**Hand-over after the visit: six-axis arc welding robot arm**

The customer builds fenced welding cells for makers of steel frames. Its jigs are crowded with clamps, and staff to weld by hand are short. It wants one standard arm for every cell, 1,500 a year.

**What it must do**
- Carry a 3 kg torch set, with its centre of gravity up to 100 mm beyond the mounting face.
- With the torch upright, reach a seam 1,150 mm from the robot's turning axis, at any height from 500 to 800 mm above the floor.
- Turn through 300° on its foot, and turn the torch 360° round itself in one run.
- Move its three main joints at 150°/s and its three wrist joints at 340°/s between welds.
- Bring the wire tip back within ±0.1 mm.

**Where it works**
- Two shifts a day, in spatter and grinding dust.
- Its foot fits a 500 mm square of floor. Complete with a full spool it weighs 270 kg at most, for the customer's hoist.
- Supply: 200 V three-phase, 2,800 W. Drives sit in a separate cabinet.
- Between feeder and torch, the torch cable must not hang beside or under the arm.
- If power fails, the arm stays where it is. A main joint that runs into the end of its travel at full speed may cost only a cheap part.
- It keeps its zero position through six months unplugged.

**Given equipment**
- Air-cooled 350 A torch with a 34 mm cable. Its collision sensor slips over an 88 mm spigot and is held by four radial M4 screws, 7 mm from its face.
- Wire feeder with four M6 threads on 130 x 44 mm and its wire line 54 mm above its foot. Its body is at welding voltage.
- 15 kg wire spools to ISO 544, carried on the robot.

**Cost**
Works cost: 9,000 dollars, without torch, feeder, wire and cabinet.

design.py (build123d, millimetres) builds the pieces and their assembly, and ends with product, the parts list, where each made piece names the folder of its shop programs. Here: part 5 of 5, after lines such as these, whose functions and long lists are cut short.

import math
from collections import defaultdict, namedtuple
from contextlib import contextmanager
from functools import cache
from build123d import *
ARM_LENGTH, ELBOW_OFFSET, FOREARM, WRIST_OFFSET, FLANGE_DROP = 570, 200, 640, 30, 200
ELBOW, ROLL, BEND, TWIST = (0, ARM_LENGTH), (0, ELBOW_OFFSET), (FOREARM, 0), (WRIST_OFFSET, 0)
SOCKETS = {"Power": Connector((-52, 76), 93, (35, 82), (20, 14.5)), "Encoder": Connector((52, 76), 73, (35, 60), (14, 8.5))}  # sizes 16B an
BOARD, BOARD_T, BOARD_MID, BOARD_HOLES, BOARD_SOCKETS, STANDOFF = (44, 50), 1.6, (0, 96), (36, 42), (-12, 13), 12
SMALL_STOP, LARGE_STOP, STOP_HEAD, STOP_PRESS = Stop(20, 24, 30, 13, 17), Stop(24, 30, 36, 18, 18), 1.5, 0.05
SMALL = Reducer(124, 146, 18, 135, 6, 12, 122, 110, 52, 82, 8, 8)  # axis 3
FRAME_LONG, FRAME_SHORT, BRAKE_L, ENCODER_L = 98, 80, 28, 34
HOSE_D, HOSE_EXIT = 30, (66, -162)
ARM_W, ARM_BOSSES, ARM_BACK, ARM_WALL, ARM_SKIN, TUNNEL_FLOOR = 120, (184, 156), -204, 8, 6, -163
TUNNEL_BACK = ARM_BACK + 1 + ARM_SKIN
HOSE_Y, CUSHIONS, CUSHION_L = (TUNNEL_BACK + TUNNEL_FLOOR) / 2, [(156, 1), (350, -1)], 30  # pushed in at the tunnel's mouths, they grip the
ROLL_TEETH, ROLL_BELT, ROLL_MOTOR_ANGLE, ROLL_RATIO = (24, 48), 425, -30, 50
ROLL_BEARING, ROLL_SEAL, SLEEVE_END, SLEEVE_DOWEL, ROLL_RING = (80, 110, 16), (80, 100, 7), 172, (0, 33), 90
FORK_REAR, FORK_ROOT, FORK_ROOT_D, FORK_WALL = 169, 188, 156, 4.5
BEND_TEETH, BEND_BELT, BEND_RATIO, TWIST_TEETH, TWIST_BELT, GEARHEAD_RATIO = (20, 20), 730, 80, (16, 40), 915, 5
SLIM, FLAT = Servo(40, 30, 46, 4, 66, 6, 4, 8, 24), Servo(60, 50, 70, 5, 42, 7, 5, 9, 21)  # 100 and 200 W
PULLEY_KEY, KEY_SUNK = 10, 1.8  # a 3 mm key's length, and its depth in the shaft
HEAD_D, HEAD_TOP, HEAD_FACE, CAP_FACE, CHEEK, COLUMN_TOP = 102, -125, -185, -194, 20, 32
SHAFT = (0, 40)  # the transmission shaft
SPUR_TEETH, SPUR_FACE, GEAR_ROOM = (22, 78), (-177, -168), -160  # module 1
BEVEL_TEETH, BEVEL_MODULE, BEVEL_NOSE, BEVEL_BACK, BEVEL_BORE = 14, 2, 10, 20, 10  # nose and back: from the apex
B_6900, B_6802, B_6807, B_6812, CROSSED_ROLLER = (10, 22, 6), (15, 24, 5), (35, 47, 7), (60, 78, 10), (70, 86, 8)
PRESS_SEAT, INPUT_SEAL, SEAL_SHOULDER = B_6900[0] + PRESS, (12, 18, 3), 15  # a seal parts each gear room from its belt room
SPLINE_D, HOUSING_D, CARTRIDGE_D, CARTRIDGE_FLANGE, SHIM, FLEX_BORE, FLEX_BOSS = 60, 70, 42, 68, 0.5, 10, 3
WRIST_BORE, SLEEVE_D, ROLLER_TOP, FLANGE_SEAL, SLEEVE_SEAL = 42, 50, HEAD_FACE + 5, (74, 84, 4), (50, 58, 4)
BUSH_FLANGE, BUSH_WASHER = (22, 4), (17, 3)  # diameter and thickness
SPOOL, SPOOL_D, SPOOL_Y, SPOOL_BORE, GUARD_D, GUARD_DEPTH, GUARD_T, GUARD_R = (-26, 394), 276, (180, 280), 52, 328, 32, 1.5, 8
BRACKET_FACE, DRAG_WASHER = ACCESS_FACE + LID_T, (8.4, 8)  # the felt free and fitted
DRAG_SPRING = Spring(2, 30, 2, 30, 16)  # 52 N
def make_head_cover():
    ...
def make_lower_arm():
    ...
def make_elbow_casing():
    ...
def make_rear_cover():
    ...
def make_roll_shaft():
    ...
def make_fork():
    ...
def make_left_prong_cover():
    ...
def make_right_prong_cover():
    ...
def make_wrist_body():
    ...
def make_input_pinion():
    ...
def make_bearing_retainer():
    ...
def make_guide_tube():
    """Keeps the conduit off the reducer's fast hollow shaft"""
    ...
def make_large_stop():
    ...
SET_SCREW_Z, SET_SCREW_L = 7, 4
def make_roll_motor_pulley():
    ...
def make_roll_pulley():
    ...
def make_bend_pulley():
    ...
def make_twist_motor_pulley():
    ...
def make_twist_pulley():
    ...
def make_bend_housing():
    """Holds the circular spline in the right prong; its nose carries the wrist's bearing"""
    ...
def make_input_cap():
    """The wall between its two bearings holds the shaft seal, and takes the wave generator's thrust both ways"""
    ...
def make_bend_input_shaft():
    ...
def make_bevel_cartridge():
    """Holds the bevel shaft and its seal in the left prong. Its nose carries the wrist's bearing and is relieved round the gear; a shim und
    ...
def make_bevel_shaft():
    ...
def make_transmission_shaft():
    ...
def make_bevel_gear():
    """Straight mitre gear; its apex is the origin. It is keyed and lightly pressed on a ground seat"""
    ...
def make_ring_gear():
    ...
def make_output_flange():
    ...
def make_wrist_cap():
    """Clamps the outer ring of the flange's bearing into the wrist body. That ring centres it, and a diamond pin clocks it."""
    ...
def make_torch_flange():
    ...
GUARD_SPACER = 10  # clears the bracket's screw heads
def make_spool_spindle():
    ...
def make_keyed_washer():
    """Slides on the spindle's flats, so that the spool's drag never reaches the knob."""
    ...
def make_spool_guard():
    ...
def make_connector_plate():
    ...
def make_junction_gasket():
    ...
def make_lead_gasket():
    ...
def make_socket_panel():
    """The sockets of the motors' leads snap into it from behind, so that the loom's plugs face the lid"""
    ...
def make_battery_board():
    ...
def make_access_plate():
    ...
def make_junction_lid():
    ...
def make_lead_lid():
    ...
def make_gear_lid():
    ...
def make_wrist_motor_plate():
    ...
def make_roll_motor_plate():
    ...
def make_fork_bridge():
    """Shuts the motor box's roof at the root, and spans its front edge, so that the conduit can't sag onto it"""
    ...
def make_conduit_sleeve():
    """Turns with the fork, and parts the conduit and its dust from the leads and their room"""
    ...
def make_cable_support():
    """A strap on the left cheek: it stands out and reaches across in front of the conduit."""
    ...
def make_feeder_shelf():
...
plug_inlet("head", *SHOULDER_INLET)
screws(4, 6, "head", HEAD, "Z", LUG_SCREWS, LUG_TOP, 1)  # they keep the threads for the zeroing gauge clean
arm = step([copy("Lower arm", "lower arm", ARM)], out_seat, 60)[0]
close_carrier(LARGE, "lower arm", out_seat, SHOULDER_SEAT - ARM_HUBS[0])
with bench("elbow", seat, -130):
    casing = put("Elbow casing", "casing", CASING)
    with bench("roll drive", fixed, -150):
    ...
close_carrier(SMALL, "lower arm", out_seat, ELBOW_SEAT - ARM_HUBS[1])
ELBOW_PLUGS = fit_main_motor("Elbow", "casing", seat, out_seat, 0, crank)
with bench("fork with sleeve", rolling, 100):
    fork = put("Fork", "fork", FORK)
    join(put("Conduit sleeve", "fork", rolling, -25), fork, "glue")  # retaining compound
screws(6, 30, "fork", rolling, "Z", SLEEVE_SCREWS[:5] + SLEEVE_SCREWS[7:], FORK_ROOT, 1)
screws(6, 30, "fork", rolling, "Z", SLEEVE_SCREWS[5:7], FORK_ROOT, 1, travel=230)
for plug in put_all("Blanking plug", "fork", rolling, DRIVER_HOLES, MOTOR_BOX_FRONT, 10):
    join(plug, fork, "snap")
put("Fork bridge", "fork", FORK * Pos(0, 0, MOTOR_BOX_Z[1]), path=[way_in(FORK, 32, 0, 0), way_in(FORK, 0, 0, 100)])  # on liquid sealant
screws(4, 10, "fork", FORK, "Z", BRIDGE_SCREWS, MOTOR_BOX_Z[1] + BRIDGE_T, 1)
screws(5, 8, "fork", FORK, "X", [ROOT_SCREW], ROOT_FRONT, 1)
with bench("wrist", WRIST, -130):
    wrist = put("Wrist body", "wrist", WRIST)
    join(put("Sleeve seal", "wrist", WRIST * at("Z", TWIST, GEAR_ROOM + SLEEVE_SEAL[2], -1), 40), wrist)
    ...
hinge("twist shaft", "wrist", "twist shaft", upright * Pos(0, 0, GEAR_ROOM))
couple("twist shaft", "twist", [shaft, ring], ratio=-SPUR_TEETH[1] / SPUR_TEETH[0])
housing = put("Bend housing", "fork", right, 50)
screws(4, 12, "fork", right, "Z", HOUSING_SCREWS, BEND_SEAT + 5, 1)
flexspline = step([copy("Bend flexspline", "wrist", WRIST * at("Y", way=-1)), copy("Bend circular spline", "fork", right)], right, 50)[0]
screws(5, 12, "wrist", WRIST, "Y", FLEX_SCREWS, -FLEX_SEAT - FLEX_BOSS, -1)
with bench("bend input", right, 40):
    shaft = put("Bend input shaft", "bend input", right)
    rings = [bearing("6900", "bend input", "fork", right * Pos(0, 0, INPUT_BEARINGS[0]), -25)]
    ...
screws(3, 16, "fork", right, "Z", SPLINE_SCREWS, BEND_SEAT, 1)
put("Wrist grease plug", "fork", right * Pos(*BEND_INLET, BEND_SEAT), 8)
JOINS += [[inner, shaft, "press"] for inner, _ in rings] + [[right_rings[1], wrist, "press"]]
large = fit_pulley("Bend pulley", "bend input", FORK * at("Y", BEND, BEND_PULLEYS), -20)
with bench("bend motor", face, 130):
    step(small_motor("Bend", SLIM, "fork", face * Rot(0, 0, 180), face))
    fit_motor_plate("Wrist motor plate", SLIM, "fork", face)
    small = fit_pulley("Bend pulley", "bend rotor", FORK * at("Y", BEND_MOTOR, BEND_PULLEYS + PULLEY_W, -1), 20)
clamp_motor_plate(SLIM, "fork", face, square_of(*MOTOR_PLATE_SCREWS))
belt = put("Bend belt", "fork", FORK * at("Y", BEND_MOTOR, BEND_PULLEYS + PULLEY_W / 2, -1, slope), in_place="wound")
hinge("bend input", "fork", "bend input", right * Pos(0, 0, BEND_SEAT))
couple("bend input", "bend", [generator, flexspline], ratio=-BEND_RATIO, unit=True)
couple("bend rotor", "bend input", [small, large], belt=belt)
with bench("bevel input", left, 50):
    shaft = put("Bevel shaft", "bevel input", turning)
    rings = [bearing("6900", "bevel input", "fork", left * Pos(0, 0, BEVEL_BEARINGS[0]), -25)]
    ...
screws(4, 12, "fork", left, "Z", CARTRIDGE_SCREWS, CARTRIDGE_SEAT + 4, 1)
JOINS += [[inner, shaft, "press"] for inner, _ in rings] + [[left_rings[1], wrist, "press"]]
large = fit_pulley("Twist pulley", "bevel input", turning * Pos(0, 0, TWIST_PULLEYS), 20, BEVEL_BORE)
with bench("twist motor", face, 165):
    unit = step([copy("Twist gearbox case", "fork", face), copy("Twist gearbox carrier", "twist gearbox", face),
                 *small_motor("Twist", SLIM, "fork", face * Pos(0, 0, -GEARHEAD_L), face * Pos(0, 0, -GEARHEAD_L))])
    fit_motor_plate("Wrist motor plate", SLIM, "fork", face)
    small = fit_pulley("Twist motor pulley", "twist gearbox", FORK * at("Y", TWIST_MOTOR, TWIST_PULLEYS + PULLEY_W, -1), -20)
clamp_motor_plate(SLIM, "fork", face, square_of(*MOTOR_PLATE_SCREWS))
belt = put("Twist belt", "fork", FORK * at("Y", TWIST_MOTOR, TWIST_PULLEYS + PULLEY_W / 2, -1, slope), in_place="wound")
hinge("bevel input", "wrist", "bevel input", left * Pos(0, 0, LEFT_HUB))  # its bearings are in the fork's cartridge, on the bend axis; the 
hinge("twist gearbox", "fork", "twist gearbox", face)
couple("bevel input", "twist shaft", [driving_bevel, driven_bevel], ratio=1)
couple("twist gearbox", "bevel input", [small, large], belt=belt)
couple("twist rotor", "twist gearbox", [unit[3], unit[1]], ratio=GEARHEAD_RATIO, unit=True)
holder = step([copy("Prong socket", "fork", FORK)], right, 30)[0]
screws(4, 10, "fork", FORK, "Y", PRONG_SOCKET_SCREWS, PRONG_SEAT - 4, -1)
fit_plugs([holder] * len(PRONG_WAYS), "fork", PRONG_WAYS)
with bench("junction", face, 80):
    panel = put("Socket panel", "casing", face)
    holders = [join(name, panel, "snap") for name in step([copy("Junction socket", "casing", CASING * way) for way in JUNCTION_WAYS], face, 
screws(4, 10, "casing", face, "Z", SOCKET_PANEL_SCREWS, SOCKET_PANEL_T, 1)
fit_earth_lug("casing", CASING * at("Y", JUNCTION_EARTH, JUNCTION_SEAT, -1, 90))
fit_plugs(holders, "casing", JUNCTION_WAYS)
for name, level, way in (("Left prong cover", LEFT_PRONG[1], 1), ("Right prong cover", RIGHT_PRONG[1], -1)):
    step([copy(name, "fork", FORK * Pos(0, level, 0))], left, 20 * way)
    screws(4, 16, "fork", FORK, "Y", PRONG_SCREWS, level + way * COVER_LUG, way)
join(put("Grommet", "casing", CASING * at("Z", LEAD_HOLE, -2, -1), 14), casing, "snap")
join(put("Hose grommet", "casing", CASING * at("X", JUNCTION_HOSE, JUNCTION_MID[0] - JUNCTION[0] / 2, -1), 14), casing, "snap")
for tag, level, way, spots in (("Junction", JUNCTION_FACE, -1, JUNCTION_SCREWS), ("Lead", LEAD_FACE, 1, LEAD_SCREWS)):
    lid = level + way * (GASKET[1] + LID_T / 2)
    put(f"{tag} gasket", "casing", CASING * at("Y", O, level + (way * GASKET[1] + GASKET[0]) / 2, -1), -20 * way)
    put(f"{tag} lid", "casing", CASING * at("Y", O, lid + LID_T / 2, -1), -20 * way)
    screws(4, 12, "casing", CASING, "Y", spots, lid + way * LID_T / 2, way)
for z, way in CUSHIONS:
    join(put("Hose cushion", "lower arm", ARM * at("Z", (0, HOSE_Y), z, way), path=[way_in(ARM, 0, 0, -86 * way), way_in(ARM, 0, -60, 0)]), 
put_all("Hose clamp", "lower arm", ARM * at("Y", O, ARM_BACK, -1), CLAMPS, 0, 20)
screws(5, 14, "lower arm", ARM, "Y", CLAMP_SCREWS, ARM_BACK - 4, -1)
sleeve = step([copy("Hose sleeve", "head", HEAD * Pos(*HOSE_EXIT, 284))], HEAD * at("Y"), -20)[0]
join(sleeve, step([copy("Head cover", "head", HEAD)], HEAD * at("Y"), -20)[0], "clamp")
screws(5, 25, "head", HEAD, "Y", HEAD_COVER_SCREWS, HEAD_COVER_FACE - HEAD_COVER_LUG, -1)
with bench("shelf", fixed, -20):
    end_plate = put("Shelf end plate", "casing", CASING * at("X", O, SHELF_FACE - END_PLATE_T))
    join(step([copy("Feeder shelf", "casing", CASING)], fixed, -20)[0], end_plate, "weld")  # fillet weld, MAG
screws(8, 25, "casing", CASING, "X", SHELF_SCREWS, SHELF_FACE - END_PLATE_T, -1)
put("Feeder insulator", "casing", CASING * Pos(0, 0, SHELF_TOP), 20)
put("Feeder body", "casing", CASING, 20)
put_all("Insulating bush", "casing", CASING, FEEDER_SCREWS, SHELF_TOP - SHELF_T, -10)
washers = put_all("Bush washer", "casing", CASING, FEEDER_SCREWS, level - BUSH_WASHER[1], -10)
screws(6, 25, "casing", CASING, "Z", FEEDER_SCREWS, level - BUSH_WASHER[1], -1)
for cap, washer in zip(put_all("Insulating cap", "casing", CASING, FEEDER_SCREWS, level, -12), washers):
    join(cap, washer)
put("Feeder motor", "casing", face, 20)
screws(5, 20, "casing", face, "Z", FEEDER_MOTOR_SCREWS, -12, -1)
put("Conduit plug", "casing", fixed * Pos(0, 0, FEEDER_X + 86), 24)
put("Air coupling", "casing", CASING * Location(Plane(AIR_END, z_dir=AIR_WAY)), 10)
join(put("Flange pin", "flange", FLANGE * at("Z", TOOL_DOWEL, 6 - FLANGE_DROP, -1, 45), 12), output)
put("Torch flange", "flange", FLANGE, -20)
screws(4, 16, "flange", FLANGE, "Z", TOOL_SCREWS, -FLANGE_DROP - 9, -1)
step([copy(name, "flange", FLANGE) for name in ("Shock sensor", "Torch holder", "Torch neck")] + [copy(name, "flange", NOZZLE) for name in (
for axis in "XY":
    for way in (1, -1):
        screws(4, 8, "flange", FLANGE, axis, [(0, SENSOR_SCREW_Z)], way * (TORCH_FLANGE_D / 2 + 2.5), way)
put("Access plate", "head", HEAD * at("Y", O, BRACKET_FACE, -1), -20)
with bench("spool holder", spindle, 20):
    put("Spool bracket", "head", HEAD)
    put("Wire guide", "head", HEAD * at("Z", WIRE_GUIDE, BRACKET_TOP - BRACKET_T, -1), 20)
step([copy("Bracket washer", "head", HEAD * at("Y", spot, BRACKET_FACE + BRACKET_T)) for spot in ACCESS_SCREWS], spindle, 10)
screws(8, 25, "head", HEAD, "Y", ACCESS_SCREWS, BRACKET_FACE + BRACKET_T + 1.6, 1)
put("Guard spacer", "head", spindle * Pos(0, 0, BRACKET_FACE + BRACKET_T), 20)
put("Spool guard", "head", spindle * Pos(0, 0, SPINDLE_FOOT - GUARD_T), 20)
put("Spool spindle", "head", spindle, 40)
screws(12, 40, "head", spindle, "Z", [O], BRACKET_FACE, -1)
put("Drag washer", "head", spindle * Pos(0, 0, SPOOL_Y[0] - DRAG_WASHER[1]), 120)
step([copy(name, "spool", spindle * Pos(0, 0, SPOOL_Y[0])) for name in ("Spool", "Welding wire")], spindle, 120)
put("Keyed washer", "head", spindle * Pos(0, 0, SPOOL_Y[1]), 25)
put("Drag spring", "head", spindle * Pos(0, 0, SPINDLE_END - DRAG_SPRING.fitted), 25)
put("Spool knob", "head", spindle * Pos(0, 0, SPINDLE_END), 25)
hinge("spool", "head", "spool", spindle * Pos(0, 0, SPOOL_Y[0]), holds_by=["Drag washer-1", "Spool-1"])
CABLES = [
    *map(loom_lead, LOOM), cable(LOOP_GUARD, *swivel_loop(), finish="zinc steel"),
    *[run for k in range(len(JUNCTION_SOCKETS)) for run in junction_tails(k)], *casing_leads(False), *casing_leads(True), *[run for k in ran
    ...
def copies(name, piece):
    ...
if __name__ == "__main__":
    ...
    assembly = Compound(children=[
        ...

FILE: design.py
        *copies("Grease plug", make_grease_plug(8, 8, 13)),  # Grease plug
        *copies("Foot washer", round_part(0, 30, 3, bore=17)),  # Foot washer
        *copies("Cap screw M16x40", make_cap_screw(16, 40)),  # Cap screw M16x40
        *copies("Swivel motor stator", make_main_stator(FRAME_SHORT)),  # Swivel motor stator
        *copies("Swivel motor rotor", make_main_rotor(FRAME_SHORT)),  # Swivel motor rotor
        *copies("Swivel motor brake", make_main_brake()),  # Swivel motor brake
        *copies("Swivel motor encoder", make_main_encoder()),  # Swivel motor encoder
        *copies("Key 6x16", make_key(6, 16)),  # Key 6x16
        *copies("Input pinion", make_input_pinion()),  # Input pinion
        *copies("Sealing washer", round_part(0, 9, 1, bore=5.1)),  # Sealing washer
        *copies("Cap screw M5x35", make_cap_screw(5, 35)),  # Cap screw M5x35

        *copies("Cap screw M8x25", make_cap_screw(8, 25)),  # Cap screw M8x25
        *copies("Connector plate", make_connector_plate()),  # Connector plate
        *copies("Standoff", round_part(0, 4.2, STANDOFF, bore=3)),  # Standoff
        *copies("Battery board", make_battery_board()),  # Battery board
        *copies("Cap screw M3x8", make_cap_screw(3, 8)),  # Cap screw M3x8
        *copies("Encoder battery", make_encoder_battery()),  # Encoder battery
        *copies("Cap screw M4x8", make_cap_screw(4, 8)),  # Cap screw M4x8
        *copies("Power socket", make_base_socket(SOCKETS["Power"])),  # Power socket
        *copies("Encoder socket", make_base_socket(SOCKETS["Encoder"])),  # Encoder socket
        *copies("Earth lug", make_earth_lug()),  # Earth lug
        *copies("Cap screw M4x6", make_cap_screw(4, 6)),  # Cap screw M4x6
        *copies("Cap screw M5x12", make_cap_screw(5, 12)),  # Cap screw M5x12
        *copies("Cap screw M5x14", make_cap_screw(5, 14)),  # Cap screw M5x14
        *copies("Power plug", make_base_plug(SOCKETS["Power"])),  # Power plug
        *copies("Encoder plug", make_base_plug(SOCKETS["Encoder"])),  # Encoder plug
        *copies("Cap screw M6x35", make_cap_screw(6, 35)),  # Cap screw M6x35
        *copies("Shoulder motor stator", make_main_stator(FRAME_LONG)),  # Shoulder motor stator
        *copies("Shoulder motor rotor", make_main_rotor(FRAME_LONG)),  # Shoulder motor rotor
        *copies("Shoulder motor brake", make_main_brake()),  # Shoulder motor brake
        *copies("Shoulder motor encoder", make_main_encoder()),  # Shoulder motor encoder
        *copies("Large stop", make_large_stop()),  # Large stop
        *copies("Large buffer", make_buffer(LARGE_STOP)),  # Large buffer
        *copies("Inlet plug", make_grub(8, 8)),  # Inlet plug
        *copies("Lower arm", make_lower_arm()),  # Lower arm
        *copies("Elbow casing", make_elbow_casing()),  # Elbow casing
        *copies("Roll wave generator", make_roll_wave_generator()),  # Roll wave generator
        *copies("Roll circular spline", make_roll_reducer_output()),  # Roll circular spline
        *copies("Roll flexspline unit", make_roll_reducer_case()),  # Roll flexspline unit
        *copies("Roll shaft", make_roll_shaft()),  # Roll shaft
        *copies("Cap screw M5x20", make_cap_screw(5, 20)),  # Cap screw M5x20
        *copies("Cable tie", make_cable_tie()),  # Cable tie
        *copies("Dowel 6x14", make_dowel(6, 14)),  # Dowel 6x14
        *copies("Key 3x10", make_key(3, PULLEY_KEY)),  # Key 3x10
        *copies("Roll pulley", make_roll_pulley()),  # Roll pulley
        *copies("Set screw", make_grub(4, SET_SCREW_L)),  # Set screw
        *copies("Wrist grease plug", make_grease_plug(5, 4, 8)),  # Wrist grease plug
        *copies("Bearing 6916 inner ring", make_inner_ring(BEARINGS["6916"][0])),  # Bearing 6916 inner ring
        *copies("Bearing 6916 outer ring", make_outer_ring(BEARINGS["6916"][0])),  # Bearing 6916 outer ring
        *copies("Bearing retainer", make_bearing_retainer()),  # Bearing retainer
        *copies("Cap screw M4x12", make_cap_screw(4, 12)),  # Cap screw M4x12
        *copies("Roll seal", make_lip_seal(ROLL_SEAL)),  # Roll seal
        *copies("Roll motor stator", make_small_stator(FLAT)),  # Roll motor stator
        *copies("Roll motor rotor", make_small_rotor(FLAT)),  # Roll motor rotor
        *copies("Roll motor brake", make_small_brake(FLAT)),  # Roll motor brake
        *copies("Roll motor encoder", make_small_encoder(FLAT)),  # Roll motor encoder
        *copies("Roll motor plate", make_roll_motor_plate()),  # Roll motor plate
        *copies("Roll motor pulley", make_roll_motor_pulley()),  # Roll motor pulley
        *copies("Plate washer", round_part(0, 9, 0.8, bore=4.3)),  # Plate washer
        *copies("Roll belt", make_belt(ROLL_TEETH, ROLL_BELT)),  # Roll belt
        *copies("Rear cover", make_rear_cover()),  # Rear cover
        *copies("Cap screw M6x30", make_cap_screw(6, 30)),  # Cap screw M6x30
        *copies("Guide tube", make_guide_tube()),  # Guide tube
        *copies("O-ring 120x2", make_o_ring(120)),  # O-ring 120x2
        *copies("Small reducer crank gear", make_reducer_crank()),  # Small reducer crank gear
        *copies("Small reducer case", make_reducer_case(SMALL)),  # Small reducer case
        *copies("Small reducer carrier", make_reducer_carrier(SMALL)),  # Small reducer carrier
        *copies("Cap screw M8x30", make_cap_screw(8, 30)),  # Cap screw M8x30
        *copies("Elbow motor stator", make_main_stator(FRAME_SHORT)),  # Elbow motor stator
        *copies("Elbow motor rotor", make_main_rotor(FRAME_SHORT)),  # Elbow motor rotor
        *copies("Elbow motor brake", make_main_brake(angled=True)),  # Elbow motor brake
        *copies("Elbow motor encoder", make_main_encoder(angled=True)),  # Elbow motor encoder
        *copies("Fork", make_fork()),  # Fork
        *copies("Conduit sleeve", make_conduit_sleeve()),  # Conduit sleeve
        *copies("Blanking plug", make_grommet(14, FORK_WALL, 0, 1.5)),  # Blanking plug
        *copies("Fork bridge", make_fork_bridge()),  # Fork bridge
        *copies("Cap screw M4x10", make_cap_screw(4, 10)),  # Cap screw M4x10
        *copies("Wrist body", make_wrist_body()),  # Wrist body
        *copies("Sleeve seal", make_lip_seal(SLEEVE_SEAL)),  # Sleeve seal
        *copies("Bearing 6900 inner ring", make_inner_ring(BEARINGS["6900"][0])),  # Bearing 6900 inner ring
        *copies("Bearing 6900 outer ring", make_outer_ring(BEARINGS["6900"][0])),  # Bearing 6900 outer ring
        *copies("Transmission shaft", make_transmission_shaft()),  # Transmission shaft
        *copies("Bearing 6802 inner ring", make_inner_ring(BEARINGS["6802"][0])),  # Bearing 6802 inner ring
        *copies("Bearing 6802 outer ring", make_outer_ring(BEARINGS["6802"][0])),  # Bearing 6802 outer ring
        *copies("Mesh shim", round_part(0, 14, SHIM, bore=BEVEL_BORE + 0.1)),  # Mesh shim
        *copies("Key 3x8", make_key(3, 8)),  # Key 3x8
        *copies("Bevel gear", make_bevel_gear()),  # Bevel gear
        *copies("Gear washer", round_part(0, 12, 1, bore=4.3)),  # Gear washer
        *copies("Gear lid", make_gear_lid()),  # Gear lid
        *copies("Output flange", make_output_flange()),  # Output flange
        *copies("Wrist cap", make_wrist_cap()),  # Wrist cap
        *copies("Flange seal", make_lip_seal(FLANGE_SEAL)),  # Flange seal
        *copies("Bearing RA7008 inner ring", make_inner_ring(BEARINGS["RA7008"][0])),  # Bearing RA7008 inner ring
        *copies("Bearing RA7008 outer ring", make_outer_ring(BEARINGS["RA7008"][0])),  # Bearing RA7008 outer ring
        *copies("Ring gear", make_ring_gear()),  # Ring gear
        *copies("Cap screw M4x20", make_cap_screw(4, 20)),  # Cap screw M4x20
        *copies("Cap screw M3x12", make_cap_screw(3, 12)),  # Cap screw M3x12
        *copies("Cap screw M3x16", make_cap_screw(3, 16)),  # Cap screw M3x16
        *copies("Bearing shim", round_part(0, 38.5, SHIM, bore=B_6807[0] + 0.1)),  # Bearing shim
        *copies("Bearing 6807 inner ring", make_inner_ring(BEARINGS["6807"][0])),  # Bearing 6807 inner ring
        *copies("Bearing 6807 outer ring", make_outer_ring(BEARINGS["6807"][0])),  # Bearing 6807 outer ring
        *copies("Bearing 6812 inner ring", make_inner_ring(BEARINGS["6812"][0])),  # Bearing 6812 inner ring
        *copies("Bearing 6812 outer ring", make_outer_ring(BEARINGS["6812"][0])),  # Bearing 6812 outer ring
        *copies("Cable support", make_cable_support()),  # Cable support
        *copies("Bend housing", make_bend_housing()),  # Bend housing
        *copies("Bend flexspline", make_bend_flexspline()),  # Bend flexspline
        *copies("Bend circular spline", make_bend_circular_spline()),  # Bend circular spline
        *copies("Bend input shaft", make_bend_input_shaft()),  # Bend input shaft
        *copies("Input cap", make_input_cap()),  # Input cap
        *copies("Input seal", make_lip_seal(INPUT_SEAL)),  # Input seal
        *copies("Key 2x10", make_key(2, 10)),  # Key 2x10
        *copies("Bend wave generator", make_bend_wave_generator()),  # Bend wave generator
        *copies("Generator washer", round_part(0, 12, 1, bore=3.2)),  # Generator washer
        *copies("Cap screw M3x6", make_cap_screw(3, 6)),  # Cap screw M3x6
        *copies("Bend pulley", make_bend_pulley()),  # Bend pulley
        *copies("Bend motor stator", make_small_stator(SLIM)),  # Bend motor stator
        *copies("Bend motor rotor", make_small_rotor(SLIM)),  # Bend motor rotor
        *copies("Bend motor brake", make_small_brake(SLIM)),  # Bend motor brake
        *copies("Bend motor encoder", make_small_encoder(SLIM)),  # Bend motor encoder
        *copies("Wrist motor plate", make_wrist_motor_plate()),  # Wrist motor plate
        *copies("Bend belt", make_belt(BEND_TEETH, BEND_BELT)),  # Bend belt
        *copies("Bevel shaft", make_bevel_shaft()),  # Bevel shaft
        *copies("Bevel cartridge", make_bevel_cartridge()),  # Bevel cartridge
        *copies("Wave washer", make_wave_washer()),  # Wave washer
        *copies("Cartridge shim", round_part(0, 52, SHIM, bore=CARTRIDGE_D + 0.1)),  # Cartridge shim
        *copies("Twist pulley", make_twist_pulley()),  # Twist pulley
        *copies("Twist gearbox case", make_twist_gearbox_case()),  # Twist gearbox case
        *copies("Twist gearbox carrier", make_twist_gearbox_carrier()),  # Twist gearbox carrier
        *copies("Twist motor stator", make_small_stator(SLIM, flanged=False)),  # Twist motor stator
        *copies("Twist motor rotor", make_small_rotor(SLIM, geared=True)),  # Twist motor rotor
        *copies("Twist motor brake", make_small_brake(SLIM)),  # Twist motor brake
        *copies("Twist motor encoder", make_small_encoder(SLIM)),  # Twist motor encoder
        *copies("Twist motor pulley", make_twist_motor_pulley()),  # Twist motor pulley
        *copies("Twist belt", make_belt(TWIST_TEETH, TWIST_BELT)),  # Twist belt
        *copies("Prong socket", make_prong_socket()),  # Prong socket
        *copies("Socket panel", make_socket_panel()),  # Socket panel
        *copies("Junction socket", make_junction_socket()),  # Junction socket
        *copies("Motor plug", make_motor_plug()),  # Motor plug
        *copies("Left prong cover", make_left_prong_cover()),  # Left prong cover
        *copies("Cap screw M4x16", make_cap_screw(4, 16)),  # Cap screw M4x16
        *copies("Right prong cover", make_right_prong_cover()),  # Right prong cover
        *copies("Grommet", make_lead_grommet()),  # Grommet
        *copies("Hose grommet", make_grommet(HOSE_D + 4, 8, HOSE_D, 12)),  # Hose grommet
        *copies("Junction gasket", make_junction_gasket()),  # Junction gasket
        *copies("Junction lid", make_junction_lid()),  # Junction lid
        *copies("Lead gasket", make_lead_gasket()),  # Lead gasket
        *copies("Lead lid", make_lead_lid()),  # Lead lid
        *copies("Hose cushion", round_part(0, TUNNEL_FLOOR - TUNNEL_BACK + 1.2, CUSHION_L, bore=HOSE_D)),  # Hose cushion
        *copies("Hose clamp", make_hose_clamp()),  # Hose clamp
        *copies("Cap screw M5x16", make_cap_screw(5, 16)),  # Cap screw M5x16
        *copies("Hose sleeve", round_part(-14, HOSE_D + 2.5, 0, HOSE_D + 10, 12, bore=HOSE_D)),  # Hose sleeve
        *copies("Head cover", make_head_cover()),  # Head cover
        *copies("Cap screw M5x25", make_cap_screw(5, 25)),  # Cap screw M5x25
        *copies("Shelf end plate", make_shelf_end_plate()),  # Shelf end plate
        *copies("Feeder shelf", make_feeder_shelf()),  # Feeder shelf
        *copies("Feeder insulator", make_feeder_insulator()),  # Feeder insulator
        *copies("Feeder body", make_feeder_body()),  # Feeder body
        *copies("Insulating bush", make_insulating_bush()),  # Insulating bush
        *copies("Bush washer", round_part(0, *BUSH_WASHER, bore=6.4)),  # Bush washer
        *copies("Cap screw M6x25", make_cap_screw(6, 25)),  # Cap screw M6x25
        *copies("Insulating cap", make_insulating_cap()),  # Insulating cap
        *copies("Feeder motor", make_feeder_motor()),  # Feeder motor
        *copies("Conduit plug", make_conduit_plug()),  # Conduit plug
        *copies("Air coupling", round_part(0, 12, 12, 14, 18, 9, 32, bore=5)),  # Air coupling
        *copies("Flange pin", make_diamond_pin(4)),  # Flange pin
        *copies("Torch flange", make_torch_flange()),  # Torch flange
        *copies("Shock sensor", make_shock_sensor()),  # Shock sensor
        *copies("Torch holder", make_torch_holder()),  # Torch holder
        *copies("Torch neck", make_torch_neck()),  # Torch neck
        *copies("Gas nozzle", make_gas_nozzle()),  # Gas nozzle
        *copies("Contact tip", make_contact_tip()),  # Contact tip
        *copies("Access plate", make_access_plate()),  # Access plate
        *copies("Spool bracket", make_spool_bracket()),  # Spool bracket
        *copies("Wire guide", round_part(-14, 16, 0, 30, 14, bore=4)),  # Wire guide
        *copies("Bracket washer", round_part(0, 16, 1.6, bore=8.4)),  # Bracket washer
        *copies("Guard spacer", round_part(0, 60, GUARD_SPACER, bore=13)),  # Guard spacer
        *copies("Spool guard", make_spool_guard()),  # Spool guard
        *copies("Spool spindle", make_spool_spindle()),  # Spool spindle
        *copies("Cap screw M12x40", make_cap_screw(12, 40)),  # Cap screw M12x40
        *copies("Drag washer", round_part(0, 70, DRAG_WASHER[0], bore=SPOOL_BORE)),  # Drag washer
        *copies("Spool", make_spool()),  # Spool
        *copies("Welding wire", round_part(6, 232, SPOOL_Y[1] - SPOOL_Y[0] - 6, bore=150)),  # Welding wire
        *copies("Keyed washer", make_keyed_washer()),  # Keyed washer
        *copies("Drag spring", round_part(0, DRAG_SPRING.outer, DRAG_SPRING.fitted, bore=DRAG_SPRING.outer - 2 * DRAG_SPRING.wire)),  # Drag spring
        *copies("Spool knob", make_spool_knob()),  # Spool knob
    ])

    product = {
        "name": "six-axis arc welding robot arm",
        "yearly": 1500,
        "pieces": PIECES,
        "bodies": BODIES,
        "joins": JOINS,
        "joints": JOINTS,
        "couples": COUPLES,
        # Each rating is the lesser of the motor's through its gearing and the gearing's own; the roll reducer takes 0.7 N m at its input to idle.
        "drives": [{"joint": tag.lower(), "by": [f"{tag} motor stator-1", f"{tag} motor rotor-1"], "rated": rated, "peak": peak, "speed": speed, "brake": True, **more}
                   for tag, rated, peak, speed, more in (("Swivel", 310, 860, 150, {}), ("Shoulder", 600, 1500, 150, {}), ("Elbow", 245, 610, 160, {}),
                                                         ("Roll", 30, 90, 340, {}), ("Bend", 19, 43, 340, {}), ("Twist", 10, 20, 520, {"with": "bend"}))],
        # It works in a fenced cell.
        "tools": [{"on": "Output flange-1", "at": spot_in(FLANGE, 0, 0, -FLANGE_DROP), "payload_kg": 3}],
        "cables": CABLES,
        # The seats that fix the centres of the gears of axis 6.
        "tolerances": {"Wrist body": {"general": "ISO 2768-mK", "datums": [[WRIST_OFFSET, -HEAD_D / 2, HEAD_FACE], [WRIST_OFFSET, -CROSSED_ROLLER[1] / 2, ROLLER_TOP - 2]],
                                      "features": [{"at": [*spot, level], "d": size[1], "size": "H7", "position": 0.02}
                                                   for spot, level, size in ((TWIST, ROLLER_TOP - 2, CROSSED_ROLLER), (SHAFT, GEAR_ROOM + 2, B_6802))]}},
        "order": BENCHES[0],
        "show": [{"move": {"swivel": -30, "shoulder": 38, "elbow": -12, "roll": 35, "bend": 25, "twist": -100, "spool": 0}, "seconds": 1.6},
                 {"move": {"swivel": 30, "shoulder": 38, "elbow": -12, "roll": -35, "bend": 25, "twist": 110, "spool": 200}, "seconds": 2.6, "steady": True},
                 {"move": {"swivel": 45, "shoulder": -10, "elbow": -35, "roll": 70, "bend": 80, "twist": 0}, "seconds": 1.2},
                 {"move": {"swivel": 0, "shoulder": 0, "elbow": 0, "roll": 0, "bend": 0}, "seconds": 1.2}],
        "stands": False,
        "mounted": ["Pedestal foot-1"],
        # The arm's 130 kg, and by estimate 78 for the pedestal, 21 for spool and holder, 8 for feeder and shelf, 2 for the torch.
        "spec": {"grams": 239000, "volts": 200, "watts": 2800},
    }
